We supply the firms that build press lines and machining cells. Several of them want a six-axis handling arm that stands on a raised shelf and works down into the machines in front of it. The gripper and part together weigh 120 kg, with their centre of mass up to 250 mm beyond the flange and 150 mm off its axis. They need 4,004 mm from the turning axis to the wrist centre. The wrist must also get 2.5 m below the mounting face, past a shelf edge 400 mm ahead of that axis. The arm has to swing through at least 320°. Main axes should do 75°/s or better, wrist axes 130°/s, and repeatability should be 0.25 mm.

The tool side is ISO 9409-1-125-6-M10. Their steelwork takes 2,100 kg at most. Supply is 400 V three-phase, 5 kVA averaged over a cycle, from our separate cabinet. The air is oily and wet, so IP54. Bring air and signals for the gripper at least as far as the elbow. If the control fails, each main axis must still be stopped mechanically with full load at full speed.

We expect 150 a year and want to build the arm for about €50,000 without the cabinet. We have machining centres, lathes, gear cutting and grinding, sheet metal, welding, paint and an assembly hall. Around us are foundries for iron and light alloy, forges, moulders, extruders, spring makers, heat treaters and platers.

The designer's answer:

**What the load asks of the arm**

1. I size for 120 kg at 300 mm beyond the flange, 50 mm more than asked. The links are 740 mm from the turning axis S to the shoulder L, 1,150 mm to the elbow U, then 2,100 mm along and 250 mm across to the wrist. In line they give 740 + 1,150 + √(2,100² + 250²) = 4,005 mm.
2. The load's share at the shoulder is 1,177 N × 3.79 m = 4.5 kN·m. With the arm's own weight I estimate 13.1 kN·m there and 5.95 kN·m at the elbow.
3. The shoulder stands 740 mm forward so that the lower arm can hang past the shelf. Hanging 80° below level, its back clears the 400 mm edge by about 200 mm.

**Holding up four metres of arm**

4. The L motor gives 48 N·m × 209 × 0.8 = 8.0 kN·m and its reducer is rated at 7.0. Neither holds 13.1, so the shoulder needs help.
5. A counterweight giving 7 kN·m at 0.6 m weighs about 1,200 kg. It would replace a balancer of some 360 kg and take the robot to about 2,670 kg, over the limit. I use two nested compression springs pulling a rod on a 210 mm crank. With the arm level they give 39 kN × 0.18 m = 7.0 kN·m. The pull runs from 17 to 49 kN over a 420 mm stroke. The springs are wound in opposite hands.
6. The balancer swings in a cast yoke on the turret. A support arm carries a second shoulder bearing on the near side, so the lower arm is held from both sides.

**Reaching down without a parallel link**

7. A parallel rod could keep the elbow motor low. The elbow moves through 157.5°, so even a well-placed 250 mm lever ends 11° from dead centre. The rod force for 5.95 kN·m is then 5.95 / (0.25 × sin 11°), about 125 kN. I put motor and reducer on the elbow axis instead.

**Keeping weight off the wrist**

8. Three wrist motors of 10.3 kg mounted at the wrist would sit 2 m further out and add 600 N·m at the elbow. Leaving out the long shafts would give back some 200. The other 400 would use up most of the 450 N·m that the elbow has in hand, and the motors' bulk would go into the machines with the wrist. They stay at the elbow and drive three concentric shafts through the forearm.
9. The innermost shaft is 16 × 3 tube and turns at up to 1,700 rpm. On a 1.8 m span it would whirl near 700 rpm. A bearing at the middle collar shortens the longest span to 1.04 m and lifts that to about 2,100 rpm.
10. The forearm is 135 mm steel tube with walls of 14, 10 and 8 mm from the root out. At the elbow's 16 kN·m peak the 14 mm section sees 16×10⁶ / 146,200 = 109 MPa. Fatigue at the welded seams isn't shown, and has to be worked out from the load cycle before release. It divides at the middle collar, so that bearing seat is bored 23 mm from an open face.

**Drives against loads**

| Axis | Needs | Gives, rated (peak) | Speed |
|---|---|---|---|
| S | acceleration only | 4,900 (12,250) N·m | 90°/s |
| L | 6,510 N·m after the balancer | 7,000 (17,500) | 85°/s |
| U | 5,950 N·m | 6,400 (16,000) | 85°/s |
| R roll | 1,177 N × 0.546 m = 643 N·m, and about 30 for the wrist head | 700 (1,400) | 175°/s |
| B bend | the same | 900 (1,800) | 150°/s |
| T flange | 1,177 N × 0.15 m = 177 N·m | 245 (612) | 240°/s |

11. All six reducers are cycloidal with their own main bearings. Small gear hubs are bonded on their shafts, so that reversing torque meets no play. One size of 7.5 kW motor serves S, L and U, and one of 1.8 kW serves the wrist. That serves the cost aim.

**Turning with cables, and stopping**

12. Outside cables would wrap round the turret, so they rise through a 100 mm sleeve in a hollow S reducer. Twelve motor leads, an 8 mm air line and a signal cable pass there, with about a metre of slack to twist in. The harness then runs in clips behind sheet guards to the elbow.
13. S brings an estimated 8.3 kJ to its stop. A 50 mm honeycomb absorber crushes at 102 kN, so it needs 81 mm of stroke. One 125 mm long would crush 87.5 mm, which spares too little, so those of S are 150 mm long and crush 105. Two of these at a fixed stop, with the striker, take some 70° at 274 mm radius and leave about 290°. A sliding dog between the absorbers gives the full 360°. The groove for its foot runs on past the crush; if it ended at 22°, it would jam the dog after 38 mm. L and U have two absorbers each.

**Making**

- **Large bodies** (base, turret, yoke, arms, housings, wrist): sand-cast ductile iron, with draft and 3 mm of stock on machined faces. Hollow shapes with bosses and ribs would need many plates and seams as weldments. At 150 a year patterns are the choice that serves the cost aim.
- **Forearm:** S355 tube welded to turned ends; collar faces and reducer seats are machined after welding.
- **Drive shafts:** S355 tubes and middles, 16MnCr5 ends; welded in line, straightened and ground.
- **Spur gears:** turned, hobbed, case-hardened and ground. Mitre gears are bought.
- **Balancer rod:** sawn from hardened shafting. Springs are coiled outside.
- **Guards and plates:** laser-cut, bent where needed, and powder-coated.
- **Covers:** the wrist's side cover is cast aluminium; its round cover and the shoulder's are turned from aluminium.
- **Bought:** motors, reducers, bearings, seals, absorbers, connectors and cable grips.

**Assembly and service**

1. Fit sleeve, S reducer, centre gear and stop to the base; lower the turret on; fit motor S.
2. Fit reducer L, its motor, the lower arm and the support arm.
3. Build the spring pack in a guarded press. Fit the balancer in its yoke. Jack screws in the shell's back hold the rod out while the crank pin goes in, and do so again for service.
4. Fit the elbow, then the forearm with its shafts and motors as one unit.
5. Fit wrist, flange, guards, harness and connector plate; grease and set the zeros.
6. The encoder battery sits behind its own hatch in the base.

**Check against the brief**

- 120 kg at 250 mm out and 150 mm off axis: met on static torque at U and the wrist. At 250 mm R needs 1,177 N × 0.498 m + 30 = 616 of its 700 N·m, and U, with its parts 5% heavier, 5,890 + 140 = 6,030 of 6,400. L is to be tested: leaning right back, at 128°, with the forearm stretched backward, it has an estimated 200 N·m in hand at 300 mm. Moving parts 5% heavier and springs 5% weaker would take about 270 + 70 = 340. Past 125° the controller therefore keeps the elbow 5° or more from its stretched end. That leaves at least 490 N·m in hand, against about 310 for the same spread. Heavier grippers are not for this arm.
- Reach 4,004 mm: missed by 2 mm. The elbow stops 12° short of parallel with the lower arm, which leaves 4,002 mm. The turret must carry the shoulder 3 mm further forward: 4,002 + 3 = 4,005 mm. Its cheek, the lug beside it and the far beam have to be reworked together for that. The model doesn't have this yet, and it holds up the arm's release.
- 2.5 m below the mounting face: met, 2.79 m, with the arm about 200 mm clear of the shelf edge.
- Swing 320°: met, 360°.
- Axis speeds: met by the gearing, 85°/s or more on the main axes and 150°/s or more at the wrist. Lifting at full reach and full speed isn't shown: L asks 6,100 / (209 × 0.8) = 36 N·m at 2,960 rpm, or 11 kW, of a 7.5 kW motor, and U with its 5,950 N·m asks about as much. The maker's torque curve must allow that, or L and U need a bigger motor; then it is to be tested. B must slow slightly when R also runs flat out, because its motor turns with R.
- Repeatability 0.25 mm: to be tested.
- Mass 2,100 kg: met at 1,830 kg, to be confirmed on the scales.
- 5 kVA average: to be tested on a real cycle. L alone takes 6.1 kN·m × 1.48 rad/s / 0.8 = 11 kW while it lifts at long reach and full speed.
- IP54: to be tested; joints have lip seals, O-rings or gaskets.
- Tool flange: met, ISO 9409-1-125-6-M10, with six M10 on a 125 mm circle and an 80 mm recess.
- Air and signals: met to the elbow. The customer runs the last two metres.
- Mechanical stops: missed while the motors still drive; with dead motors, to be tested. The backward shoulder absorber uses an estimated 19 of its 28 mm, those of S 81 of 105, and all need renewing after an overrun. The shoulder's is 40 mm long, which takes 2° of L's lean; one of 30 mm would have only 2 mm of crush to spare. These strokes count the motors as dead. Still pushed with 12,250 N·m, S would crush 8.3 / (102 − 12.25 / 0.274) = 0.145 m, more than it has. By the same sum L would need 120 of 87 mm downward, and U 36 of 21. Limit switches ahead of the stops must therefore cut the power through the cabinet's stop circuit, without the control. They aren't in the model yet; the cut is to be tested on S, L and U.
- Cost: not costed; quotes for bought parts and castings must be set against the €50,000 before release. Shared motor sizes, castings and bought mitre gears serve it.
- Main bearings in the reducers: the supplier must confirm the tilting load at all six joints, S above all.

design.py (build123d, millimetres) builds the pieces and their assembly, and ends with product, the parts list, where each made piece names the folder of its shop programs. Its other words: bodies: what moves as one, the first standing still; joins: how the copies of a body hold; joints: a tree, each at 0 in the pose drawn; stops: copies that meet at the end of a range; loops: pins that close a linkage; couples: gears, screws, belts and cables; springs: their two ends; cables: drawn only; order: each copy with the way it comes from, and how far; show: about six seconds of the product at work; stands: false if it is held, hung or bolted down; mounted: what a wall, door or bench holds; yearly: how many are made in a year; spec: the ratings, loads, sizes and flows of such a product; drives: what moves each axis; tools: tool points with their payload. Part 1 of 6:

FILE: design.py
"""Six-axis long-reach shelf robot: 120 kg at 4,004 mm. Axes S, L, U carry the arm; R, B, T are the wrist."""

import functools
import math
from collections import namedtuple

from build123d import *


# ---------------------------------------------------------------- links and pose
SHOULDER = (740, 450)  # axis L: ahead of axis S, above the shelf
LOWER_ARM = 1150
FOREARM_RISE, FOREARM = 250, 2100
FLANGE_REACH = 225
BASE_TURN, LOWER_PITCH, FOREARM_PITCH, HEAD_PITCH = -20, 51, -42.5, -90
TRUNNION, BALANCER_Y = (-273, 773), -165
CRANK_RADIUS, CRANK_LEAD = 210, 52

STOCK = 3  # on cast faces that are machined
DRAFT = 1.5
LEAD_IN, EDGE_BREAK = 1, 0.5
CAST_BEVEL = STOCK + 1.5  # round a face that is machined; 1.5 of it remains
PITCH = {3: 0.5, 4: 0.7, 5: 0.8, 6: 1, 8: 1.25, 10: 1.5, 12: 1.75, 16: 2, 20: 2.5, 24: 3}
CLEARANCE = {3: 3.4, 4: 4.5, 5: 5.5, 6: 6.6, 8: 9, 10: 11, 12: 13.5, 16: 17.5, 20: 22}
HEAD = {3: 5.5, 4: 7, 5: 8.5, 6: 10, 8: 13, 10: 16, 12: 18, 16: 24, 20: 30}  # ISO 4762
KEY_SIZE = {3: 2.5, 4: 3, 5: 4, 6: 5, 8: 6, 10: 8, 12: 10, 16: 14, 20: 17}
COUNTERBORE = {4: 8, 5: 10, 6: 11, 8: 15, 10: 18, 12: 20, 16: 26, 20: 40}
SQUEEZE = 0.2  # of a flat gasket's thickness; machined faces round a grease room get liquid gasket
TOOLING_HOLE = 7  # castings are screwed to the machine's table through these
AXES = {"x": Vector(1, 0, 0), "y": Vector(0, 1, 0), "z": Vector(0, 0, 1)}
CENTRE = (0, 0)


def polar(radius, angle, at=CENTRE):
    return (at[0] + radius * math.cos(math.radians(angle)), at[1] + radius * math.sin(math.radians(angle)))


def ring(radius, count, first=0, at=CENTRE):
    return [polar(radius, first + 360 * k / count, at) for k in range(count)]


def point(axis, s, spot=CENTRE):
    """s along the axis; spot holds the other two coordinates, in the order x, y, z."""
    u, v = spot
    return Vector({"x": (s, u, v), "y": (u, s, v), "z": (u, v, s)}[axis])


def along(axis, s=0, spot=CENTRE, way=1, turn=0):
    """The place of a piece whose own z lies along that axis."""
    return Plane(point(axis, s, spot), x_dir=point(axis, 0, (1, 0)), z_dir=AXES[axis] * way).location * Rot(0, 0, turn)


def pitched(origin, pitch):
    return Pos(origin) * Rot(0, -pitch, 0)


CRANK = polar(CRANK_RADIUS, CRANK_LEAD)
CRANK_PIN = polar(CRANK_RADIUS, CRANK_LEAD + LOWER_PITCH, SHOULDER)
BALANCER_SPAN = math.dist(TRUNNION, CRANK_PIN)

SHELF = FLANGE_REACH - SHOULDER[1] - polar(LOWER_ARM, LOWER_PITCH)[1] - polar(FOREARM, FOREARM_PITCH)[1] - polar(FOREARM_RISE, FOREARM_PITCH + 90)[1]
IN_TURRET = Pos(0, 0, SHELF)
IN_BASE = IN_TURRET * Rot(0, 0, BASE_TURN)
AT_SHOULDER = IN_TURRET * Pos(point("y", 0, SHOULDER))
IN_BALANCER = IN_TURRET * pitched(point("y", BALANCER_Y, TRUNNION), math.degrees(math.asin((CRANK_PIN[1] - TRUNNION[1]) / BALANCER_SPAN)))
IN_LOWER = pitched(AT_SHOULDER.position, LOWER_PITCH)
IN_ELBOW = pitched((IN_LOWER * Pos(LOWER_ARM, 0, 0)).position, FOREARM_PITCH)
IN_FOREARM = IN_ELBOW * Pos(0, 0, FOREARM_RISE)
IN_WRIST = IN_FOREARM * Pos(FOREARM, 0, 0)
IN_HEAD = pitched(IN_WRIST.position, HEAD_PITCH)

# ---------------------------------------------------------------- kinds of feature
# A machined feature runs from start (the tool's side) to end along an axis, at each of its spots.
Cut = namedtuple("Cut", "kind axis size start end spots more", defaults=((CENTRE,), 0))
# A turned piece lies along z. Steps are (diameter, to) or (from diameter, to diameter, to); grooves (diameter, from, to).
Turned = namedtuple("Turned", "start outside inside grooves", defaults=((), ()))
Spur = namedtuple("Spur", "module teeth start end")
Mitre = namedtuple("Mitre", "module teeth face")
Key = namedtuple("Key", "width length shaft_depth")  # DIN 6885 A; a hollow shaft takes a smaller key than its diameter calls for, to spare its wall
Bearing = namedtuple("Bearing", "number bore outside width grams")
Washer = namedtuple("Washer", "outside bore thick")


def face(axis, d, start, end, at=CENTRE, spigot=0):
    return Cut("face", axis, d, start, end, [at], spigot)


def seat(axis, d, start, end, at=CENTRE):
    """An H7 bore with a lead-in at its mouth."""
    return Cut("seat", axis, d, start, end, [at])


def lead(axis, d, start, way, at=CENTRE):
    """The lead-in of a seat that is bored from its other end."""
    return Cut("lead", axis, d, start, start + 6 * way, [at])


def spigot_for(bore):
    """A pilot that slides into that seat."""
    return bore - (0.1 if bore > 150 else 0.08)


def flat(axis, low, high, start, end):
    return Cut("flat", axis, 10, start, end, [low, high])


def holes(axis, d, start, end, spots):
    return Cut("hole", axis, d, start, end, spots)


def passages(axis, d, start, end, spots):
    """Blind holes that end in the drill's point."""
    return Cut("blind", axis, d, start, end, spots)


def reamed(axis, d, start, end, spots):
    return Cut("ream", axis, d, start, end, spots)


def taps(axis, size, start, end, spots, pitch=0):
    return Cut("tap", axis, size, start, end, spots, pitch or PITCH[size])


def plug_hole(axis, start, end, spot):
    """M10 x 1 for a grease plug."""
    return taps(axis, 10, start, end, [spot], 1)


def zero_mark(axis, start, way, spot):
    """One of a pair of dimples that meet at an axis's zero. They find the motor's turn, and its encoder the angle within it"""
    return passages(axis, 3, start, start + 1.5 * way, [spot])


class Bolts(namedtuple("Bolts", "axis size length head joint spots")):
    """A set of cap screws, class 12.9, fitted with thread locker on degreased faces: their heads bear at head, and their thread begins at joint."""

    @property
    def way(self):
        return math.copysign(1, self.joint - self.head)

    @property
    def thread_end(self):
        return self.head + self.way * (self.length + 2 * PITCH[self.size])

    def at(self, centre):
        return self._replace(spots=[(u + centre[0], v + centre[1]) for u, v in self.spots])

    def turned(self, angle):
        return self._replace(spots=[polar(math.hypot(u, v), math.degrees(math.atan2(v, u)) + angle) for u, v in self.spots])

    def upright(self):
        """The same screws in a piece whose own z is their axis."""
        return self._replace(axis="z", spots=[(u, -v if self.axis == "y" else v) for u, v in self.spots])

    def through(self, past=0):
        return holes(self.axis, CLEARANCE[self.size], self.head, self.joint + self.way * past, self.spots)

    def spot_faced(self, depth=STOCK):
        return Cut("spot", self.axis, COUNTERBORE[self.size], self.head - self.way * depth, self.head, self.spots)

    def tapped(self, end=None):
        return taps(self.axis, self.size, self.joint, self.thread_end if end is None else end, self.spots)

    def threaded(self):
        """The holes of a bought part."""
        return Cut("spot", self.axis, self.size, self.joint, self.thread_end, self.spots)

    def places(self, frame):
        return [frame * along(self.axis, self.head, spot, -self.way) for spot in self.spots]

    def threads(self):
        return [{"male": False, "d": self.size, "pitch": PITCH[self.size], "from": tuple(point(self.axis, self.joint, s)), "to": tuple(point(self.axis, self.thread_end, s))} for s in self.spots]


DIAMOND_LAND, DIAMOND_PRESS = 0.25, 0.02  # a diamond pin's two lands as a share of its diameter, and its shank's interference
DIAMOND_STEP, DIAMOND_SUNK = 2, 0.1  # its head is so much thinner than its shank, so that the piece it enters covers its shoulder, which lies so far under the joint


class Dowels(namedtuple("Dowels", "axis d length joint spots play")):
    """ISO 2338 pins, half in each of two pieces. The last is a stepped diamond pin, whose head is under size by the play: its hole may lie twice that nearer or further."""

    def reamed(self, way, depth=None):
        return reamed(self.axis, self.d, self.joint, self.joint + way * (depth or self.length / 2 + 1), self.spots)

    def entered(self, way, through=None):
        """The holes of the piece that slides on."""
        span = through or (self.joint, self.joint + way * (self.length / 2 + 1))
        return [reamed(self.axis, d, *span, spots) for d, spots in ((self.d, self.spots[:-1]), (self.d - DIAMOND_STEP, self.spots[-1:])) if spots]

    def places(self, frame):
        return [frame * along(self.axis, self.joint - self.length / 2, spot) for spot in self.spots[:-1]]

    def diamond_place(self, frame, way):
        """Its head points that way, and is relieved toward the round pin or, if there is none, the pilot."""
        at, datum = (point(self.axis, self.joint, spot) for spot in (self.spots[-1], self.spots[0] if self.spots[1:] else CENTRE))
        return frame * Plane(at, x_dir=at - datum, z_dir=AXES[self.axis] * way).location


# ---------------------------------------------------------------- bought drives
Motor = namedtuple("Motor", "name flange plate pilot pilot_high screw circle body stator brake encoder encoder_d rotor shaft collar shoulder tip key key_at plug bearing grams")
BIG_MOTOR = Motor("AC servo motor 400 V 7.5 kW, 48 N m (119 peak) at 1500 rpm, 3000 rpm at most, with shaft seal, 24 V brake of 73 N m and absolute encoder, flange 180", 180, 18, 114.3, 4, 12, 100, 168, 211, 258, 296, 108, 100, 35, 45, 5, 79, Key(10, 56, 5), 45, 34, (75, 16), (20000, 11000, 4300, 700, 250))
SMALL_MOTOR = Motor("AC servo motor 400 V 1.8 kW, 11.5 N m (28.7 peak) at 1500 rpm, 3000 rpm at most, with shaft seal, 24 V brake of 20 N m and absolute encoder, flange 130", 130, 12, 110, 6, 8, 72.5, 120, 108, 142, 170, 80, 70, 24, 30, 7, 55, Key(8, 36, 4), 32, 26, (55, 13), (5600, 2400, 1700, 400, 120))
MOTOR_END_TAP = 26  # M8 in the shaft's end

WITH_MAIN, WITH_INPUT = "cycloidal reducer with two angular-contact main bearings", "cycloidal reducer with main and input bearings"
# The case's steps run from its closed end to its output end, and one of them is seated in a bore. The carrier's head runs from head to face.
# The reducers are built to the robot's own sizes. They bear their torque through every turn, and their peak while an axis starts and stops.
Reducer = namedtuple("Reducer", "kind axis ratio torque peak start case seated carrier head face waist race seal bore grams")
S_REDUCER = Reducer("hollow " + WITH_INPUT, "z", 44, 4900, 12250, 128, [(400, 140), (478, 195), (430, 248)], 0, 404, 226, 258, 320, 376, 7, 177, 122000)
L_REDUCER = Reducer(WITH_MAIN, "y", 209, 7000, 17500, 55, [(420, 25), (530, -15), (420, -42)], 0, 380, -17, -51, 330, 380, 10, 61, 118000)
U_REDUCER = Reducer(WITH_MAIN, "y", 209, 6400, 16000, -56, [(286, -128), (298, -158), (350, -190), (296, -202)], 1, 264, -184, -211, 230, 268, 8, 57, 75000)
R_REDUCER = Reducer("hollow " + WITH_MAIN, "x", 58, 700, 1400, 1800, [(160, 1878), (184, 1898), (154, 1906)], 0, 136, 1890, 1912, 120, 146, 5, 54, 16000)
B_REDUCER = Reducer(WITH_INPUT, "y", 68, 900, 1800, -118, [(156, -106), (192, -90), (160, -54)], 2, 130, -66, -48, 126, 144, 8, 31, 11500)
T_REDUCER = Reducer(WITH_INPUT, "x", 41, 245, 612, 147, [(110, 172), (134, 186), (106, 196)], 0, 92, 185, 202, 76, 96, 4, 21, 4600)
PLANET_THICK, INPUT_COVER, O_RING_CORD, O_RING_SQUEEZE, RUNNING_GAP = 15, 3.5, 3, 0.6, 0.05
S_INPUT_BEARING, S_INPUT_BEARINGS_AT = Bearing(61834, 170, 215, 22, 1650), (135, 236)
S_INPUT = Turned(135, [(170, 157), (176, 236), (170, 264), (132, 270)], [(116, 270)])
S_FACE_RING = (389, O_RING_CORD)  # in the carrier's face, round the gear room
L_INPUT = Turned(38, [(60, 120)], [(35, 120)])
U_INPUT = Turned(-74, [(56, 7)], [(35, 7)])
R_INPUT = Turned(1780, [(72, 1808)], [(56, 1808)])  # carried by shaft R, just ahead of its front bearing; it floats along its teeth
R_INPUT_ROOM, R_PILOT = (73, 1818), (73, 1907)  # in the two ends of the carrier: diameter, and floor
B_INPUT = Turned(-121.5, [(30, -118.5), (30.8, -50), (30, -43.5), (19.97, -27.5)])
T_INPUT = Turned(124.5, [(13.97, 143), (20, 146.5), (20.8, 198)])

SUPPORT_BEARING, S_PINION_BEARING = Bearing(6214, 70, 125, 24, 1100), Bearing(6211, 55, 100, 21, 610)
R_BEARING, B_BEARING, T_BEARING = Bearing(6913, 65, 90, 13, 210), Bearing(6808, 40, 52, 7, 33), Bearing(6803, 17, 26, 5, 8)
ROLL_BEARING, PINION_BEARING, CHEEK_BEARING = Bearing(6912, 60, 85, 13, 190), Bearing(6907, 35, 55, 10, 75), Bearing(6820, 100, 125, 13, 310)
THRUST_BEARING, CROSS_BEARING, TAPER_RINGS = Bearing(6802, 15, 24, 5, 7), Bearing(30203, 17, 40, 13.25, 80), (12, 11)  # widths of cone and cup
SEAL_SUNK = 0.3  # a ball bearing's seals lie under its faces
T_NEEDLE_WIDE = 16
T_NEEDLE = Turned(0, [(22, T_NEEDLE_WIDE)], [(16, T_NEEDLE_WIDE)])  # HK 1616 2RS
NEEDLE_WIDE = 22
NEEDLE_BEARING, NEEDLE_SEAT = Turned(0, [(58, NEEDLE_WIDE)], [(50, NEEDLE_WIDE)]), 57.95  # HK 5022 RS, a drawn cup that is pressed in with its seal outward
Circlip = namedtuple("Circlip", "shaft inside thick outside at")  # at: its rear face
Seal = namedtuple("Seal", "shaft outside wide at grease")  # a lip seal: at is its lower face, and its spring side is open toward the grease, +1 or -1
SLEEVE_SEAL = Seal(110, 130, 12, 312, -1)
OVER_TRAVEL = 0.5  # degree from each end of a main axis's range to its stop
S_RANGE, L_RANGE, U_RANGE = (-180 + BASE_TURN, 180 + BASE_TURN), (-131, 77), (-76, 81.5)
# Each stop is a crash absorber of aluminium honeycomb with a urethane face. It bears the drive's peak torque unharmed, crushes at 52 MPa over 70% of its length, and is renewed after an overrun
# With 120 kg at full reach and speed, and with the rotors and the fall, S brings 8.3 kJ (81 of the long one's crush), L 5.1 kJ downward (50 of the fall one's) and 5.0 kJ backward (19), and U 2.5 kJ (17).
Absorber = namedtuple("Absorber", "d long")
LONG_ABSORBER, FALL_ABSORBER, SHOULDER_ABSORBER, ELBOW_ABSORBER, CRUSH_STRESS, CRUSH_SHARE = Absorber(50, 150), Absorber(50, 125), Absorber(80, 40), Absorber(60, 30), 52, 0.7
ABSORBER_STUD = 18
ABSORBER_TAP = taps("z", 10, 0, -ABSORBER_STUD - 3, [CENTRE])


class Stop(namedtuple("Stop", "absorber axis level angle radius face way")):
    """An absorber that lies across the radius at that angle about a joint's axis. Its face stands so far beside the radius, and looks counterclockwise (way 1) or clockwise."""

    def spot(self, out=0, behind=0, at=CENTRE):
        """So far out from its axis, and behind its face."""
        return polar(self.face - self.way * behind, self.angle + 90, polar(self.radius + out, self.angle, at))

    def edges(self, behind, r, at=CENTRE):
        """The inner and the outer corner of a face that backs it or meets it, rounded to r."""
        return [(*self.spot(way * (self.absorber.d / 2 + 1 - r), behind, at), r) for way in (-1, 1)]

    def place(self, at=CENTRE):
        return Plane(point(self.axis, self.level, self.spot(0, self.absorber.long, at)), x_dir=AXES[self.axis], z_dir=point(self.axis, 0, polar(self.way, self.angle + 90))).location


# ---------------------------------------------------------------- base
DRUM_R, BASE_TOP = 253, 140
DRUM_WALL, FOOT_R, FOOT_THICK, DECK_UNDER, DECK_RELIEF = 19, 170, 32, 92, 106
RECESS_FLOOR = S_REDUCER.start - STOCK
BOX_BACK, BOX_FRONT, BOX_HALF, BOX_BOTTOM, BOX_TOP, BOX_WALL = -470, -386, 175, 100, 320, 12
DUCT_HALF, DUCT = 120, [(-410, 116, 16), (-290, 36, 16), (-200, 36, 16), (-200, 116, 16), (-266, 138, -18), (-376, 192, 16), (-410, 192, 16)]
DUCT_ROOM = [(-410, 123, 6), (-286, 40, 6), (-170, 40, 6), (-170, 84, 6), (-246, 100, -10), (-382, 182, 6), (-410, 182, 6)]
BOX_OPENING = ((-134, 136), (134, 284))
S_CASE_R = 227
S_STOP_AT, S_STOP_ANGLES, S_STOP_FOOT = 150, range(-45, 46, 15), 235
S_CASE_BOLTS = Bolts("z", 12, 80, 195, BASE_TOP, [polar(S_CASE_R, a) for a in range(0, 360, 15) if a - S_STOP_AT not in S_STOP_ANGLES])
S_STOP_HOLES = Bolts("z", 12, 120, S_STOP_FOOT, S_CASE_BOLTS.head, [polar(S_CASE_R, a) for a in S_STOP_ANGLES])
S_STOP_BOLTS = S_STOP_HOLES._replace(joint=BASE_TOP).turned(S_STOP_AT)
# Axis S turns through more than a full circle, so its stop is a dog that the turret's striker pushes along a curved tray, against the absorber at one end or the other. It floats in the cast track with play all round, and a lip on each side keeps its foot in
DOG_R, DOG_WIDE, DOG_PLAY, DOG_HALF, HORN_HALF, STRIKER_HALF = 274, 52, 2, 9, 4.5, 4.5  # the halves are angles
DOG_TRAVEL, DOG_SHOULDER, DOG_TOP = HORN_HALF + STRIKER_HALF + OVER_TRAVEL, 262, 282
DOG_FOOT_WIDE, DOG_FOOT_HIGH, DOG_GATE = 64, 6, 22  # the foot goes in through a gap in the lips at this angle, from which an absorber then keeps it
TRAY_FLOOR, TRAY_CURB, TRAY_TOP, TRAY_INNER, TRAY_OUTER, TRAY_HALF, TRAY_END, TRAY_FOOT_HALF = 212, 226, 262, 216, 324, 41, 34, 50
S_STOPS = [Stop(LONG_ABSORBER, "z", TRAY_FLOOR + LONG_ABSORBER.d / 2 + 1, -way * (DOG_TRAVEL + DOG_HALF), DOG_R, 0, way) for way in (1, -1)]
S_STOP_CUTS = [flat("z", (110, -285), (340, 285), S_STOP_HOLES.joint - STOCK, S_STOP_HOLES.joint), S_STOP_HOLES.spot_faced()._replace(size=26), S_STOP_HOLES.through()]
S_STOP_SLANTS = [(stop.place(), ABSORBER_TAP) for stop in S_STOPS]
SLEEVE_BOLTS = Bolts("z", 6, 16, 118, 112, ring(66, 4, 45))
DRAIN, DRAIN_FACE, DRAIN_PLUG = (30, 104), -246, (16, 1.5, 10)
DRAIN_WAY, DRAIN_INNER, DECK_HOLES = 10, -180, ring(150, 6)
PLATE_THICK, GASKET_THICK = 4, 2
PLATE_IN = BOX_BACK - GASKET_THICK * (1 - SQUEEZE)
PLATE_OUT = PLATE_IN - PLATE_THICK
PLATE_OUTLINE = ((-160, 110), (160, 310))
PLATE_BOLTS = Bolts("x", 6, 16, PLATE_OUT, BOX_BACK, [(y, z) for y in (-148, 148) for z in (123, 210, 297)] + [(0, 123), (0, 297)])
Socket = namedtuple("Socket", "at body cut_out pitch pins pin_d")
POWER_SOCKET, ENCODER_SOCKET = SOCKETS = [Socket((-62, 165), 120, 112, 130, (8, 4), 4), Socket((72, 165), 93, 86, 103, (10, 4), 1.6)]  # sizes 24B and 16B
SOCKET_WIDE, SOCKET_CUT_WIDE, SOCKET_ROWS = 43, 35, 32
SOCKET_FLANGE, SOCKET_SEAT, SEALING_WASHER = 5, PLATE_OUT - GASKET_THICK * (1 - SQUEEZE), (7, 1)
SOCKET_BOLTS = Bolts("x", 4, 12, SOCKET_SEAT - SOCKET_FLANGE - SEALING_WASHER[1] * (1 - SQUEEZE), PLATE_OUT, [(s.at[0] + u * s.pitch / 2, s.at[1] + v * SOCKET_ROWS / 2) for s in SOCKETS for u in (-1, 1) for v in (-1, 1)])
EARTH_FACE, LUG_THICK = -414, 1.5
EARTH_BOLT = Bolts("x", 6, 12, EARTH_FACE - LUG_THICK, EARTH_FACE, [(-90, 245)])
WeldStud = namedtuple("WeldStud", "d high flange size thread")  # ISO 13918 IT, tapped; no hole leads into the box
STANDOFF, EARTH_STUD = WeldStud(5, 10, (6.5, 0.8), 3, 6), WeldStud(10, 15, (13, 1), 6, 10)
PLATE_EARTH_BOLT = Bolts("x", 6, 8, PLATE_IN + EARTH_STUD.high + LUG_THICK, PLATE_IN + EARTH_STUD.high, [(82, 240)])
HATCH_OPENING, HATCH_OUTLINE, HATCH_THICK = ((-125, 214), (55, 270)), ((-139, 198), (69, 286)), 3  # the encoders' battery is changed here
HATCH_IN = PLATE_OUT - GASKET_THICK * (1 - SQUEEZE)
HATCH_BOLTS = Bolts("x", 4, 12, HATCH_IN - HATCH_THICK - SEALING_WASHER[1] * (1 - SQUEEZE), PLATE_OUT, [(y, z) for y in (-110, -35, 40) for z in (206, 278)])
BULKHEAD, BULKHEAD_FLATS, BULKHEAD_OUT = (16, 1.5, 9), 20, 18  # thread, pitch and length
BASE_PORTS, USER_LINE = {"air": (112, 222), "signal": (112, 262)}, 8  # for the user's tool
BOARD_SIZE, BOARD_AT, BOARD_THICK, BOARD_HOLE = (80, 50), (10, 242), 1.6, 3.2
BOARD_HOLES = [(u, v) for u in (-35, 35) for v in (-20, 20)]
BOARD_BOLTS = Bolts("x", 3, 6, HATCH_IN + STANDOFF.high + BOARD_THICK, HATCH_IN + STANDOFF.high, BOARD_HOLES).at(BOARD_AT)
BATTERY_AT, BATTERY_SIZE = (-80, 242), (58, 34, 18)
BATTERY_BOLTS = Bolts("x", 3, 8, BOARD_BOLTS.joint + 3, BOARD_BOLTS.joint, [(-35, 0), (35, 0)]).at(BATTERY_AT)
STANDOFFS = BOARD_BOLTS.spots + BATTERY_BOLTS.spots
FOOT_RECESS, BOTTOM_COVER_D, BOTTOM_COVER_THICK = 12, 386, 3
BOTTOM_BOLTS = Bolts("z", 6, 14, FOOT_RECESS - GASKET_THICK * (1 - SQUEEZE) - BOTTOM_COVER_THICK, FOOT_RECESS, ring(182, 12))
BASE_CUTS = [
    face("z", 2 * DRUM_R + 10, -STOCK, 0), face("z", BOTTOM_COVER_D + 2, 0, FOOT_RECESS), lead("z", BOTTOM_COVER_D + 2, 0, 1),
    face("z", 2 * DRUM_R - 4, BASE_TOP + STOCK, BASE_TOP),
    seat("z", S_REDUCER.case[0][0], BASE_TOP, S_REDUCER.start - 1),
    face("z", 160, SLEEVE_BOLTS.joint + STOCK, SLEEVE_BOLTS.joint),
    seat("z", 110, SLEEVE_BOLTS.joint, DECK_UNDER - 1),
    taps("z", 20, 0, FOOT_THICK, ring(211, 8, 22.5)),  # anchor bolts come up through the shelf
    reamed("z", 16, 0, FOOT_THICK, ring(211, 2, 90)),
    flat("x", (-BOX_HALF - 12, BOX_BOTTOM - 12), (BOX_HALF + 12, BOX_TOP + 12), BOX_BACK - STOCK, BOX_BACK),
    S_CASE_BOLTS.tapped(), S_STOP_BOLTS.tapped(), zero_mark("z", BOX_TOP, -1, (BOX_FRONT - 19, 0)), SLEEVE_BOLTS.tapped(), BOTTOM_BOLTS.tapped(), PLATE_BOLTS.tapped(BOX_BACK + BOX_WALL),
    Cut("spot", "x", 18, EARTH_FACE - STOCK, EARTH_FACE, EARTH_BOLT.spots), EARTH_BOLT.tapped(),
    taps("y", DRAIN_PLUG[0], DRAIN_FACE, DRAIN_FACE + DRAIN_PLUG[2] + 3, [DRAIN], DRAIN_PLUG[1]),
    passages("y", DRAIN_WAY, DRAIN_FACE, DRAIN_INNER + DRAIN_WAY / 2, [DRAIN]), passages("z", DRAIN_WAY, RECESS_FLOOR, DRAIN[1], [(DRAIN[0], DRAIN_INNER)]),
    Cut("tooling", "z", TOOLING_HOLE, RECESS_FLOOR, DECK_RELIEF, DECK_HOLES), taps("z", 10, RECESS_FLOOR, RECESS_FLOOR - 12, DECK_HOLES, 1),  # plugged, as they open into the grease room
]
CABLE_SLEEVE, SLEEVE_RING = Turned(100, [(109.92, 112), (150, 118), (109.92, 340)], [(100, 340)], [(106.8, 104, 106.65)]), (107, 2)
POWER_CORES, ENCODER_CORES, TRANSIT_HIGH = {"S": 14, "L": 14, "U": 14, "R": 11, "B": 11, "T": 11}, 8, 30
LEAD_SPOTS = {(k, signal): polar(34, 15 + 30 * n if signal else -15 - 30 * n) for n, k in enumerate("URBTSL") for signal in (0, 1)}  # in the cable sleeve
USER_SPOTS = {"air": (0, 12), "signal": (0, -12)}
HARNESS_LEADS = {**{(k, signal): polar(17, 90 + 90 * n + 45 * signal) for n, k in enumerate("URBT") for signal in (0, 1)}, "air": (0, 5), "signal": (0, -5)}  # in the grips
SHOULDER_LEADS = {(k, signal): polar(11, 180 + 180 * n + 90 * signal) for n, k in enumerate("SL") for signal in (0, 1)}
PAIR_LEADS = {k: {(k, 0): (0, -13), (k, 1): (0, 13)} for k in "LU"}
BELL_MOUTH = [(46, 322), (50.04, 322), (50.04, 340), (55, 340), (55, 352, 2), (46, 352, 6)]  # the leads bend over it

# ---------------------------------------------------------------- turret
SKIRT_R, SKIRT_UNDER, TABLE_R, TABLE, FLOOR_R, FLOOR, DECK = 216, 252, 350, (285, 305), 199, 345, 640
TROUGH = (-365, 35)  # the balancer swings between these
NEAR_WEB, FAR_WEB, NEAR_RAIL, FAR_RAIL, RAIL_THICK = -388, 68, -440, 125, 28
RAIL_BACK, RAIL_FRONT, POST_FRONT = -385, 340, -120
LEG = [(-188, 315, 25), (85, 320, 25), (125, 500, 20), (-275, 505, 15), (-245, 385, -40)]
LEG_SLOPE = [(-225, 305), (-420, 490)]  # the leg's outer face: y, z
NEAR_BEAM = [(-365, 560, 20), (-270, 505, 15), (160, 440, -25), (300, 392, 20), (320, 392, 20), (320, 633, 10), (-375, 633, 10)]
LEDGE, ARM_PAD = ((-125, 492), (150, 514)), [(192, 484, 23), (315, 400, 23), (315, 566, 23), (192, 566, 23)]
REAR_RIBS, REAR_RIB_OUT, REAR_RIB_LOW = (-374, -296), -470, 545
BUFFERS, BUFFER_OUT = [(-179, 622), (352, 622)], -530
FAR_POST = [(-188, 315, 25), (-110, 320, 25), (-60, 485, 20), (-130, 633, 10), (-375, 633, 10), (-365, 565, 20), (-250, 390, -40)]
FAR_BEAM = [(-100, 320, 25), (290, 320, 25), (400, 305, -40), (720, 400, 60), (720, 520, 60), (330, 600, 40), (190, 605, 35), (100, 545, -40), (-100, 485, 20)]
# Ahead of motor S the far web is closed to a box, which narrows toward the cheek and stands on a thick foot
BEAM_BOX = [(212, 322, 30), (290, 322, 26), (400, 305, -41), (600, 395, 45), (600, 560, 45), (330, 600, 39), (212, 609, 30)]
BEAM_SLOPE, BEAM_WALL, BEAM_WEB, BEAM_CORNER = [(182, 170), (560, 112)], 15, 20, 24  # its far face: x, y
BEAM_HOLES, BEAM_HOLE_D = [(385, 425), (385, 550)], 54  # the box's core is held and emptied through these
TROUGH_WALL, TROUGH_WALL_AT = [(-96, 312, 16), (48, 312, 16), (48, 490, 14), (-50, 455, -70), (-88, 350, 16)], (194, 218)  # it runs under the balancer: y, z; and x
PEDESTAL_TOP, PEDESTAL_BACK, S_MOTOR_AT = 410, 88, (0, 164)
CHEEK_R, CHEEK, L_MOTOR_FACE = 270, (25, 70), 125
CHEEK_FLAT = 266  # the turret stands on it while it is machined
CHEEK_LUG, CHEEK_LUG_FACE = ((985, 352), (1038, 440)), 1035
CHEEK_CORNER = [(*polar(240, 212, SHOULDER), 24), (*polar(268, 226, SHOULDER), 20), (*polar(240, 244, SHOULDER), 24)]
TABLE_PAD, TABLE_PAD_TOP = [(150, -40, 30), (235, -20, 30), (296, 50, 30), *[(*polar(308, angle), 30) for angle in (28, 40)], (150, 110, 30)], 343
STRIKER_R, STRIKER_UNDER = 304, DOG_SHOULDER + 3  # a rib under the table, which meets the dog
# M20 for eyebolts, round the centre of mass of the folded robot (L 77, U -76); a spreader keeps the three slings upright
LIFTING_EYES = [((300, -410), DECK), ((-310, 156), DECK), ((SHOULDER[0], 48), SHOULDER[1] + CHEEK_FLAT)]
# One hoop on the floor and one on the trough's back wall keep the leads' two loops clear of the balancer, and let them slide
HOOP_AT, HOOP_FOOT, SADDLE_PITCH, BACK_WALL = (62, -118), 5, 70, [(-258, 522), (-178, 410)]


def hoop_bolts(level, at):
    return Bolts("z", 6, 16, level + HOOP_FOOT, level, ring(SADDLE_PITCH / 2, 2, 0, at))


FLOOR_HOOP_BOLTS, WALL_HOOP_BOLTS = hoop_bolts(FLOOR + STOCK, HOOP_AT), hoop_bolts(0, CENTRE).turned(90)
WALL_HOOP = Plane((point("y", -140, BACK_WALL[0]) + point("y", -140, BACK_WALL[1])) / 2, x_dir=AXES["y"], z_dir=(point("y", 0, BACK_WALL[1]) - point("y", 0, BACK_WALL[0])).cross(AXES["y"])).location
SLEEVE_ARCH, HARNESS_PORT, LEAD_PORT = ((-70, FLOOR + STOCK), (70, 440)), (-140, 390), (-152, 462)
LEAD_PORT_D, GROMMET_LIP = 50, 4
LEAD_GROMMET = Turned(TROUGH[1] - GROMMET_LIP, [(LEAD_PORT_D + 8, TROUGH[1]), (LEAD_PORT_D + 0.4, FAR_WEB), (LEAD_PORT_D + 8, FAR_WEB + GROMMET_LIP)])  # it grips the leads of S and L
PAIR_CLAMP = (30, 48, 26)  # it grips a motor's two leads, one each side of its screw: along them, across and high
PEDESTAL_FAR, BEAM_BOSS_OUT = 260, 134
L_CLAMP_BOLTS = [Bolts("y", 6, 40, y + PAIR_CLAMP[2], y, [spot]) for y, spot in ((PEDESTAL_FAR, (45, 379)), (BEAM_BOSS_OUT, (468, 450)))]
GEAR_ROOM_R, GEAR_ROOM_TOP = 152, SLEEVE_SEAL.at
S_BEARING_AT, S_BEARING_SEAT = 320, (346, 313)  # the pinion's own bearing floats in a seat that is bored with the motor's pilot
PINION_ROOM = [(22, 200), (24, 262), (36, 270), (38, 300), (54, 304), (54, S_BEARING_SEAT[1] + 1), (47, S_BEARING_SEAT[1] + 1), (47, S_BEARING_SEAT[0]), (78, S_BEARING_SEAT[0], 6), (78, 385, 6)]  # it narrows to the joint face
FLOOR_POCKET = [(-150, -22, 30), (-146, 38, 30)]  # keeps the wall even where leg and post meet the floor
TURRET_BOLTS = Bolts("z", 16, 110, FLOOR, S_REDUCER.face, [polar(175, a) for a in (32, 42, 138, 148, 210, 225, 240, 255, 270, 285, 300, 315, 330, 345, 360)])
L_CASE_BOLTS = Bolts("y", 12, 65, -15, CHEEK[0], ring(248, 24, 7.5))
# The two absorbers of axis L stand on one block on the far web. Each is given as the arm sees it when they meet, and then as it stands
L_STRIKERS = [Stop(FALL_ABSORBER, "y", -41, -77, 293, 0, 1), Stop(SHOULDER_ABSORBER, "y", -26, 0, 298, 76, -1)]
L_STOPS = [stop._replace(angle=stop.angle + LOWER_PITCH + end - stop.way * OVER_TRAVEL) for stop, end in zip(L_STRIKERS, L_RANGE)]
L_BLOCK_OUT = -67
S_MOTOR_BOLTS = Bolts("z", 12, 40, PEDESTAL_TOP + BIG_MOTOR.plate, PEDESTAL_TOP, ring(BIG_MOTOR.circle, 4, 45, S_MOTOR_AT))
L_MOTOR_BOLTS = Bolts("y", 12, 40, L_MOTOR_FACE + BIG_MOTOR.plate, L_MOTOR_FACE, ring(BIG_MOTOR.circle, 4, 45, SHOULDER))
# The support arm has no dowels: it centres itself on its bearing before its screws are tightened.
SUPPORT_BOLTS = Bolts("y", 16, 50, -423, -400, [(195, 486), (253, 448), (311, 410), (311, 560), (195, 560), (253, 560)])
YOKE_BOLTS = Bolts("z", 16, 50, 665, DECK, [(x, -420) for x in (-362, -120, -20, 90, 200)] + [(x, 100) for x in (-362, -180, -144)])
YOKE_DOWELS = Dowels("z", 12, 30, DECK, [(145, -420), (-273, 108)], 0.1)
SPACER, GUARD_THICK, GUARD_RADIUS, HARNESS = 54.5, 3, 3, 52
GUARD_HOLE = 7  # ISO 273 coarse for M6


def guard_bolts(guard_y, spots):
    """M6 screws through a guard and its spacers."""
    return Bolts("y", 6, 70, guard_y - GUARD_THICK / 2, guard_y + GUARD_THICK / 2 + SPACER, spots)


REAR_GUARD_BOLTS = guard_bolts(-495, [(-16, 474), (-76, 410)])
S_PLUG, L_PLUGS = (105, -60), [polar(140, a, SHOULDER) for a in (90, 270)]
TURRET_CUTS = [
    face("z", 2 * SKIRT_R + 80, SKIRT_UNDER - STOCK, SKIRT_UNDER),
    seat("z", S_REDUCER.carrier, SKIRT_UNDER, S_REDUCER.face),
    seat("z", SLEEVE_SEAL.outside, GEAR_ROOM_TOP, GEAR_ROOM_TOP + SLEEVE_SEAL.wide),
    flat("z", (RAIL_BACK - 12, REAR_RIB_OUT - 12), (RAIL_FRONT + 12, TROUGH[0] + 12), DECK + STOCK, DECK),
    flat("z", (RAIL_BACK - 12, TROUGH[1] - 12), (POST_FRONT + 20, FAR_RAIL + 72), DECK + STOCK, DECK),
    flat("z", (-100, PEDESTAL_BACK - 2), (104, 268), PEDESTAL_TOP + STOCK, PEDESTAL_TOP),
    seat("z", BIG_MOTOR.pilot, PEDESTAL_TOP, PEDESTAL_TOP - 8, S_MOTOR_AT), seat("z", S_PINION_BEARING.outside, *S_BEARING_SEAT, S_MOTOR_AT),
    face("y", 2 * CHEEK_R + 6, CHEEK[0] - STOCK, CHEEK[0], SHOULDER),
    flat("y", (CHEEK_LUG_FACE, 330), (CHEEK_LUG_FACE + 26, 462), CHEEK[0], CHEEK[1]),
    seat("y", L_REDUCER.case[0][0], CHEEK[0], L_REDUCER.start + 2, SHOULDER),
    flat("y", (160, 360), (350, 592), SUPPORT_BOLTS.joint - STOCK, SUPPORT_BOLTS.joint),
    face("y", 260, L_MOTOR_FACE + STOCK, L_MOTOR_FACE, SHOULDER),
    seat("y", BIG_MOTOR.pilot, 85, L_MOTOR_FACE + STOCK + 1, SHOULDER), lead("y", BIG_MOTOR.pilot, L_MOTOR_FACE, -1, SHOULDER),
    *[flat("y", (x - 33, FLOOR), (x + 33, FLOOR + 24), 170, FAR_WEB + 3) for x in (-140, 140)],  # seats for the screws behind the far web
    TURRET_BOLTS._replace(spots=[(x, y) for x, y in TURRET_BOLTS.spots if y < TROUGH[1]]).spot_faced(), TURRET_BOLTS.through(), L_CASE_BOLTS.at(SHOULDER).tapped(), S_MOTOR_BOLTS.tapped(), L_MOTOR_BOLTS.tapped(),
    SUPPORT_BOLTS.tapped(TROUGH[0]), YOKE_BOLTS.tapped(), YOKE_DOWELS.reamed(-1), FLOOR_HOOP_BOLTS.tapped(), *[b.tapped() for b in L_CLAMP_BOLTS], zero_mark("z", TABLE[1], -1, (15 - TABLE_R, 0)),
    *[taps("z", 20, top, top - 30, [spot]) for spot, top in LIFTING_EYES],
    Cut("spot", "y", 32, REAR_GUARD_BOLTS.joint - STOCK, REAR_GUARD_BOLTS.joint, REAR_GUARD_BOLTS.spots), REAR_GUARD_BOLTS.tapped(),
    Cut("spot", "y", 50, BUFFER_OUT - STOCK, BUFFER_OUT, BUFFERS), taps("y", 10, BUFFER_OUT, BUFFER_OUT + 24, BUFFERS),
    plug_hole("z", FLOOR + STOCK, GEAR_ROOM_TOP, S_PLUG), *[plug_hole("y", 110, 85, spot) for spot in L_PLUGS],
    Cut("tooling", "z", TOOLING_HOLE, TABLE[1], TABLE[0], [(-312, -80), (290, -120), (-190, 250), (190, 250)]),
    Cut("tooling", "y", TOOLING_HOLE, TROUGH[1], TROUGH[1] + BEAM_WEB, BEAM_HOLES), Cut("tooling", "y", TOOLING_HOLE, 110, 85, L_PLUGS),
]
TURRET_SLANTS = [*((stop.place(SHOULDER), ABSORBER_TAP) for stop in L_STOPS), (WALL_HOOP, WALL_HOOP_BOLTS.tapped())]
S_PINION_TEETH, CENTRE_GEAR_TEETH = Spur(2, 30, 276, 301), Spur(2, 134, 278, 300)
S_PINION_CLIP, S_PINION_TOP = Circlip(55, 52, 2, 63.5, S_BEARING_AT + S_PINION_BEARING.width), PEDESTAL_TOP - BIG_MOTOR.shoulder
S_PINION = Turned(276, [(64, S_BEARING_AT), (55.01, 347), (52, S_PINION_TOP)], [(35, S_PINION_TOP)], [(54, S_PINION_TEETH.end, S_BEARING_AT - 2.5), (S_PINION_CLIP.inside, S_PINION_CLIP.at, S_PINION_CLIP.at + 2.15)])
CENTRE_GEAR = Turned(264, [(176, 278), (272, 300)], [(132.05, 300)])
CENTRE_GEAR_BOLTS = Bolts("z", 8, 50, 300, 264, ring(77, 6))
BIG_WASHER, SMALL_WASHER, MITRE_WASHER, END_WASHER = Washer(44, 8.5, 4), Washer(32, 8.5, 4), Washer(26, 6.5, 3), Washer(20, 4.3, 2)
S_PINION_BOLT = Bolts("z", 8, 80, 272, PEDESTAL_TOP - BIG_MOTOR.tip, [S_MOTOR_AT])
BUFFER_D, BUFFER_HIGH = 38, 24

# ---------------------------------------------------------------- support arm: rows are x, y0, y1, half height
SUPPORT_ROWS = [(335, -439, -402, 94), (385, -410, -372, 96), (440, -386, -346, 97), (505, -360, -314, 96), (570, -333, -285, 95), (640, -314, -270, 94), (740, -311, -269, 93)]
SUPPORT_ROOT, SUPPORT_ROOT_OUT = [(192, 484, 21), (324, 376, 21), (324, 565, 21), (192, 565, 21)], -440
SUPPORT_EYE_R, SUPPORT_EYE, SUPPORT_CORNER = 96, (-312, -268), 14
SUPPORT_RIB, SUPPORT_RIB_AT = [(356, -404, 8), (440, -366, 8), (665, -290, 8), (665, -281, 8), (440, -301, 28), (356, -368, 8)], (48, 70)  # two on its inner side: x, y; and off its middle
SUPPORT_HOLDS, SUPPORT_HOLD_FACES, SUPPORT_HOLD_D = [(440, 455), (440, 480)], (-391, -340), 16  # flat bosses for two tooling holes, behind the front guard
SUPPORT_COVER_BOLTS = Bolts("y", 6, 20, -319, SUPPORT_EYE[0], ring(72, 4, 45))
SUPPORT_BEARING_AT, SUPPORT_FLOAT = -298, 2  # the outer ring floats so far each way
FRONT_GUARD_BOLTS = [guard_bolts(-497, [(296, 482), (334, 478)]), guard_bolts(-467, [(495, SHOULDER[1])])]
SUPPORT_CUTS = [
    flat("y", (158, 340), (348, 600), SUPPORT_BOLTS.joint + 3 * STOCK, SUPPORT_BOLTS.joint),
    face("y", 2 * SUPPORT_EYE_R + 8, SUPPORT_EYE[1] + STOCK, SUPPORT_EYE[1], SHOULDER),
    face("y", 170, SUPPORT_EYE[0] - STOCK, SUPPORT_EYE[0], SHOULDER),
    seat("y", SUPPORT_BEARING.outside, SUPPORT_EYE[0], SUPPORT_BEARING_AT + SUPPORT_BEARING.width + SUPPORT_FLOAT, SHOULDER),
    SUPPORT_BOLTS.spot_faced(18), SUPPORT_BOLTS.through(), SUPPORT_COVER_BOLTS.at(SHOULDER).tapped(), zero_mark("x", SHOULDER[0] + SUPPORT_EYE_R, -1, (SUPPORT_EYE[1] - 10, SHOULDER[1])),
    *[cut for b in FRONT_GUARD_BOLTS for cut in (Cut("spot", "y", 26, b.joint - STOCK, b.joint, b.spots), b.tapped())],
    Cut("tooling", "y", TOOLING_HOLE, -322, -270, [(628, 415), (628, 485)]), Cut("tooling", "y", TOOLING_HOLE, *SUPPORT_HOLD_FACES, SUPPORT_HOLDS),
]
SUPPORT_COVER = Turned(-324, [(112, 124, -319), (164, -312), (124.92, SUPPORT_BEARING_AT - SUPPORT_FLOAT)], [(0, -308), (110, SUPPORT_BEARING_AT - SUPPORT_FLOAT)])

# ---------------------------------------------------------------- yoke: rows are x, top, radius of the shoulders
YOKE_HALF, YOKE_WALL, YOKE_BOSS_R, YOKE_BOSS_OUT = 224, 17, 70, 255
YOKE_ROWS = [(-355, 1030, 212), (-275, 1040, 212), (-195, 1046, 210), (-120, 1036, 195), (-45, 1004, 150), (30, 986, 115), (100, 975, 100)]
YOKE_RAKE = [(-400, 700), (-345, 790), (-190, 915), (-130, 1080), (-400, 1080)]  # the hood leans forward
YOKE_NOTCH = [(-124, 600), (-124, 740), (104, 880), (140, 880), (140, 600)]  # in the far wall, over motor S
YOKE_FEET = [((-383, NEAR_RAIL), (250, TROUGH[0] - 4)), ((-383, TROUGH[1] + 4), (POST_FRONT - 4, FAR_RAIL))]
YOKE_GUSSET = [(-273, 660, 20), (-10, 660, 12), (-240, 790, 40)]
YOKE_LIP = [(62, -1), (78, 7), (100, 7)]  # round the front arch: x, and how far it stands out
YOKE_BEVEL = 24  # the arm passes over it while it crushes its absorber
TRUNNION_BOLTS = [Bolts("y", 10, 30, BALANCER_Y + way * (YOKE_BOSS_OUT + 10), BALANCER_Y + way * YOKE_BOSS_OUT, ring(50, 6, 0, TRUNNION)) for way in (-1, 1)]
YOKE_CUTS = [
    *[flat("z", (low[0] - 12, low[1] - 12), (high[0] + 12, high[1] + 12), DECK - STOCK, DECK) for low, high in YOKE_FEET],
    *[cut for b in TRUNNION_BOLTS for cut in (face("y", 2 * YOKE_BOSS_R + 8, b.joint - b.way * STOCK, b.joint, TRUNNION), seat("y", 70, b.joint, b.joint + b.way * 54, TRUNNION), b.tapped())],
    YOKE_BOLTS.spot_faced(), YOKE_BOLTS.through(), *YOKE_DOWELS.entered(1),
    Cut("tooling", "z", TOOLING_HOLE, YOKE_BOLTS.head + STOCK, DECK - STOCK, YOKE_DOWELS.spots),
]
GREASE_WAY = 9  # through a pin to its needles, behind a plug
TRUNNION_PIN = Turned(179, [(49.97, 201), (69.94, YOKE_BOSS_OUT), (130, YOKE_BOSS_OUT + 10), (72, 64, YOKE_BOSS_OUT + 16)], [(GREASE_WAY, YOKE_BOSS_OUT + 16)])

# ---------------------------------------------------------------- balancer: x from the trunnions along the rod
SHELL_R, SHELL_WALL, SHELL_BACK, SHELL_DOME, SHELL_FRONT, SHELL_RIM_R, SHELL_MOUTH = 185, 9, -590, 105, 630, 187, 320
SHELL_FLAT_R, SHELL_EYE_R, SHELL_BOSS_R, SHELL_BOSS_OUT = 118, 55, 52, 200.5
NEEDLE_FLOOR, SHELL_PAD = SHELL_BOSS_OUT - NEEDLE_WIDE - 0.5, 173  # a pad inside the shell backs each seat's floor
CAP_BOLTS = Bolts("x", 10, 40, 652, SHELL_FRONT, ring(174, 12, 15))
SHELL_COVER_BOLTS = Bolts("x", 6, 16, SHELL_BACK - 3, SHELL_BACK, ring(70, 4, 45))
JACK_HOLES = ring(98, 4)  # vents; jack screws in them push on the spring disc, so that the crank pin goes in and comes out free of load
SHELL_CUTS = [
    face("x", 2 * SHELL_RIM_R + 8, SHELL_FRONT + STOCK, SHELL_FRONT), seat("x", SHELL_MOUTH, SHELL_FRONT, SHELL_FRONT - 42),
    *[cut for way in (-1, 1) for cut in (face("y", 2 * SHELL_BOSS_R + 8, way * (SHELL_BOSS_OUT + STOCK), way * SHELL_BOSS_OUT), seat("y", NEEDLE_SEAT, way * SHELL_BOSS_OUT, way * NEEDLE_FLOOR))],
    CAP_BOLTS.tapped(), SHELL_COVER_BOLTS.tapped(SHELL_BACK + 18),
    Cut("tooling", "x", TOOLING_HOLE, SHELL_BACK, SHELL_BACK + 18, JACK_HOLES), taps("x", 16, SHELL_BACK, SHELL_BACK + 18, JACK_HOLES),
]
SHELL_COVER_D = 164
CAP_OUTLINE = [(0, 610), (118, 610), (120, 622), (163, 622), (163, 627), (SHELL_RIM_R, 627), (SHELL_RIM_R - 1, 663), (145, 663), (138, 700, 12), (70, 712, 12), (62, 751), (0, 751)]
CAP_NOSE, CAP_RIM, CAP_SCALLOP = 748, 663, 30
OUTER_SEAT, INNER_SEAT, GUIDE_FACE, GUIDE_PILOT = 622, 593, 613, 140
BUSH_BOLTS = Bolts("x", 6, 20, CAP_NOSE + 8, CAP_NOSE, ring(43, 4, 45))
GUIDE_BOLTS = Bolts("x", 8, 25, INNER_SEAT + 9, GUIDE_FACE, ring(103, 8, 22.5))
BUSH_PLUG, BUSH_PLUG_FACE = (729, 0), 66
CAP_CUTS = [
    face("x", 2 * SHELL_RIM_R + 8, OUTER_SEAT, SHELL_FRONT, spigot=SHELL_MOUTH - 0.15),
    face("x", 244, GUIDE_FACE - STOCK, GUIDE_FACE), seat("x", GUIDE_PILOT, GUIDE_FACE, GUIDE_FACE + 11),
    face("x", 134, CAP_NOSE + STOCK, CAP_NOSE), seat("x", 66, CAP_NOSE, CAP_NOSE - 94),
    Cut("spot", "x", CAP_SCALLOP, CAP_RIM, CAP_BOLTS.head, CAP_BOLTS.spots), CAP_BOLTS.through(), BUSH_BOLTS.tapped(), GUIDE_BOLTS.tapped(),
    plug_hole("y", BUSH_PLUG_FACE + 1, BUSH_PLUG_FACE - 11, BUSH_PLUG), holes("y", 6, BUSH_PLUG_FACE + 1, 32, [BUSH_PLUG]),
]
WIPER, WIPER_AT = Washer(58, 50, 4), CAP_NOSE + 1

GUIDE_BUSH = Turned(CAP_NOSE - 90, [(65.94, CAP_NOSE), (104, CAP_NOSE + 8)], [(50.08, CAP_NOSE + 8)], [(54, BUSH_PLUG[0] - 2, BUSH_PLUG[0] + 2), (WIPER.outside, WIPER_AT, WIPER_AT + WIPER.thick)])
# The guide reaches back from the cap. Its tube is the inner spring's mandrel, and its end carries the rod's second bush
GUIDE_TUBE_D, GUIDE_WALL, GUIDE_SPIGOT = 165, 5, 154.8
GUIDE_FLANGE = Turned(568, [(GUIDE_SPIGOT, 583), (GUIDE_TUBE_D, INNER_SEAT), (236, GUIDE_FACE), (GUIDE_PILOT - 0.08, GUIDE_FACE + 10)], [(128, GUIDE_FACE + 10)])
GUIDE_END = Turned(-55, [(149, GUIDE_TUBE_D, -47), (GUIDE_TUBE_D, -42), (GUIDE_SPIGOT, -30), (80, 5)], [(58, 5)])  # bored after welding
REAR_BUSH = Turned(GUIDE_END.start, [(60.03, 5)], [(50.08, 5)])
ROD_D, DISC_AT, EYE_R, EYE_NECK, EYE_NECK_D, EYE_WIDE = 50, -390, 52, 92, 54, 56  # unpinned, the neck comes to rest on the guide bush
ROD_BACK, ROD_FRONT = DISC_AT + 12, BALANCER_SPAN - EYE_NECK
DISC_OUTLINE = [(0, -25), (140, -25), (156.6, -16), (157, 0), (120, 0), (118, 12), (85, 12), (83, 24), (0, 24)]
DISC_BOLT = Bolts("x", 20, 80, DISC_AT - 22, ROD_BACK, [CENTRE])
DISC_CUTS = [seat("x", ROD_D + 0.1, 24, 12), face("x", 60, -25, -22), holes("x", CLEARANCE[20], -22, 12, [CENTRE]), Cut("tooling", "x", TOOLING_HOLE, -25, 24, ring(60, 4))]
STUD_D, STUD, STUD_IN_EYE = 24, 80, 36  # the eye is tightened on the rod's end with 600 N m, before the springs go on
ROD_CUTS = [taps("x", 20, ROD_BACK, DISC_BOLT.thread_end, [CENTRE]), taps("x", STUD_D, ROD_FRONT, ROD_FRONT - 50, [CENTRE])]
EYE_CLIP, EYE_GROOVE = Circlip(58, 54.6, 1.5, 59.2, -NEEDLE_WIDE - 1.5), 1.6
EYE_CUTS = [
    *[face("y", 2 * EYE_R - 16, way * (EYE_WIDE / 2 + STOCK), way * EYE_WIDE / 2) for way in (-1, 1)], seat("y", NEEDLE_SEAT, -EYE_WIDE / 2, NEEDLE_WIDE),
    Cut("groove", "y", EYE_CLIP.outside, -NEEDLE_WIDE - EYE_GROOVE, -NEEDLE_WIDE),
    face("x", 72, -EYE_NECK - STOCK, -EYE_NECK), taps("x", STUD_D, -EYE_NECK, -EYE_NECK + 41, [CENTRE]),
]
Spring = namedtuple("Spring", "wire outer coils free back front hand")
# Together the springs pull 17 to 49 kN over the rod's stroke of 420. They are hot-wound of 51CrV4, shot-peened and preset, and work up to 650 MPa.
OUTER_SPRING, INNER_SPRING = Spring(34, 314, 14.5, 1390, DISC_AT, OUTER_SEAT, "right"), Spring(27, 228, 18.5, 1260, DISC_AT + 12, INNER_SEAT, "left")

# ---------------------------------------------------------------- lower arm: x from axis L to axis U; rows are x, y0, y1, z0, z1
ARM_ROWS = [(0, -258, -50, -220, 130), (120, -258, -50, -231, 104), (240, -257, -51, -237, 84), (360, -255, -53, -226, 75), (480, -255, -59, -200, 80), (600, -261, -76, -176, 91),
            (720, -277, -106, -161, 100), (840, -289, -138, -152, 107), (960, -290, -146, -142, 112), (1080, -288, -148, -130, 116)]
ARM_WALL, ARM_PARTING, ARM_CORNER, ARM_FAR_CORNER, ARM_FACETS = 13, -220, 20, 28, (46, 12)
HUB_R, HUB = 225, (-260, -45)
HUB_ROOM_R, HUB_ROOM, ROD_SLOT, ROD_SWING = 192, (-236, -93), (-196, -134), (20, 251)
LUG_R, LUG = 66, (-243, -78)
LUG_ROOT = [(*CRANK, LUG_R - 4), (150, 88, 12), (200, 86, 10)]  # inside the hub, the beam's upper wall runs on into the crank's lugs
HUB_WINDOWS, WINDOW_R, WINDOW_WIDE, WINDOW_SPAN = (-9, 111, 231), 145, 90, 42
ELBOW_R, ELBOW_HEAD, POCKET_R, POCKET_FLOOR, ELBOW_RELIEF_R = 172, (-291, -205), 122, -248, 270
ELBOW = (LOWER_ARM, 0)
CHANNEL = [(700, 24, 30, -275), (860, 18, 50, POCKET_FLOOR - 12), (LOWER_ARM - 40, 18, 66, POCKET_FLOOR - 1)]  # the harness lies in it: x, z, half width and floor
RELIEF_FILLET, SLOT_FILLET = 20, 24  # at the foot of the elbow's relief, and in the rod slot's front end
ARM_EAR, ARM_EAR_OUT, ARM_EAR_BACK, ARM_BOSS, ARM_BOSS_OUT = (470, 86), -250, -210, (975, -72), -299
GUARD_PAD_D, GUARD_PAD_IN = 16, -236  # inside the beam, behind the threads in the guard's low bosses
CORE_HOLES = [(520, -40), (760, 24)]  # in the far wall
HUB_LUG = [(*polar(232, angle), 16) for angle in (-166, -148)]  # takes a hold-down screw while the arm is machined
L_HUB_BOLTS = Bolts("y", 16, 65, -90, L_REDUCER.face, [polar(r, w + a) for w in HUB_WINDOWS for r, a in ((157, -21), (157, -7), (157, 7), (157, 21), (133, -14), (133, 14))])
U_HEAD_BOLTS = Bolts("y", 16, 60, -245, U_REDUCER.face, [polar(100, w + 17 * (k - 2.5)) for w in (60, 180, 300) for k in range(6)])
L_OUTLET, L_OUTLET_RECESS = polar(112, HUB_WINDOWS[2]), (236, L_REDUCER.face - 4)  # the grease that has passed through reducer L comes out here
# Two lugs on the far face meet the shoulder's absorbers. They are rooted in the beam, and clear the reducer's case
STOP_LUG_ROOT, STOP_LUG_OUT, STOP_LUG_CLEAR = (-82, -62), (-17, 14), 268
# The elbow's two absorbers stand back to back on a block under the arm's head. Each is given as it stands, and then as the elbow housing sees it when they meet
U_BLOCK_HALF, U_BLOCK_OUT = 28, -142
U_STOPS = [Stop(ELBOW_ABSORBER, "y", -173, 180, 208, way * (U_BLOCK_HALF + ELBOW_ABSORBER.long), way) for way in (1, -1)]
U_STRIKERS = [stop._replace(angle=stop.angle + LOWER_PITCH - FOREARM_PITCH - end + stop.way * OVER_TRAVEL) for stop, end in zip(U_STOPS, U_RANGE)]
CRANK_BOLTS = Bolts("y", 8, 25, -250, -240, ring(47, 8))
ARM_GUARD_BOLTS = [guard_bolts(-365, [(236, 68), (232, -10)]), guard_bolts(-317, [(395, -10), (395, -104), (600, 10), (600, -78)]), guard_bolts(-365, [(818, 62), (818, -16)])]
ARM_CUTS = [
    face("y", 2 * HUB_R + 8, HUB[1] + STOCK, HUB[1]), seat("y", L_REDUCER.carrier, HUB[1], L_REDUCER.face), face("y", L_OUTLET_RECESS[0], L_REDUCER.face, L_OUTLET_RECESS[1]),
    flat("y", (250, 0), (350, 96), STOP_LUG_OUT[1] + STOCK, STOP_LUG_OUT[1]),
    face("y", 2 * ELBOW_R + 8, ELBOW_HEAD[1] + STOCK, ELBOW_HEAD[1], ELBOW), seat("y", U_REDUCER.carrier, ELBOW_HEAD[1], U_REDUCER.face, ELBOW),
    face("y", 100, SUPPORT_BEARING_AT - STOCK + 1, SUPPORT_BEARING_AT + 1), face("y", 100, SUPPORT_BEARING_AT + 1, SUPPORT_BEARING_AT + SUPPORT_BEARING.width, spigot=SUPPORT_BEARING.bore + 0.02),
    face("y", 122, HUB[0] - 2, CRANK_BOLTS.joint, CRANK), seat("y", 50, CRANK_BOLTS.joint, ROD_SLOT[0] + 1, CRANK), seat("y", 44, ROD_SLOT[1], -106, CRANK),
    L_HUB_BOLTS.spot_faced(), L_HUB_BOLTS.through(), U_HEAD_BOLTS.at(ELBOW).spot_faced(), U_HEAD_BOLTS.at(ELBOW).through(), CRANK_BOLTS.at(CRANK).tapped(),
    *[cut for b in ARM_GUARD_BOLTS for cut in (Cut("spot", "y", 32, b.joint - STOCK, b.joint, b.spots), b.tapped())],
    plug_hole("y", HUB_ROOM[1], L_OUTLET_RECESS[1], L_OUTLET), plug_hole("y", POCKET_FLOOR - 14, U_REDUCER.face, ELBOW), taps("y", 16, ARM_EAR_OUT, -222, [ARM_EAR]),
    zero_mark("y", HUB[0], 1, polar(108, -90)), zero_mark("x", LOWER_ARM + ELBOW_R, -1, (ELBOW_HEAD[1] - 12, 0)),
    Cut("tooling", "y", TOOLING_HOLE, ARM_EAR_OUT, ARM_EAR_BACK, [ARM_EAR]), Cut("tooling", "y", TOOLING_HOLE, -280, -225, CORE_HOLES), Cut("tooling", "y", TOOLING_HOLE + 1, -60, ROD_SLOT[1], [polar(238, -157)]),
    *[Cut("tooling", "y", TOOLING_HOLE, y, -250, [(ARM_BOSS[0] - 15, ARM_BOSS[1])]) for y in (ARM_BOSS_OUT, ELBOW_HEAD[1] - 1)],
]
ARM_SLANTS = [(stop.place(ELBOW), ABSORBER_TAP) for stop in U_STOPS]
CRANK_PIN_SHAPE = Turned(-254, [(60, 68, -250), (116, -240), (49.97, -135), (43.95, -108)])

# ---------------------------------------------------------------- elbow housing: x along the forearm, from axis U
ELBOW_RING_R, ELBOW_RING, U_MOTOR_FACE, ELBOW_WEB = 175, (-158, -112), 12, (-128, -102)
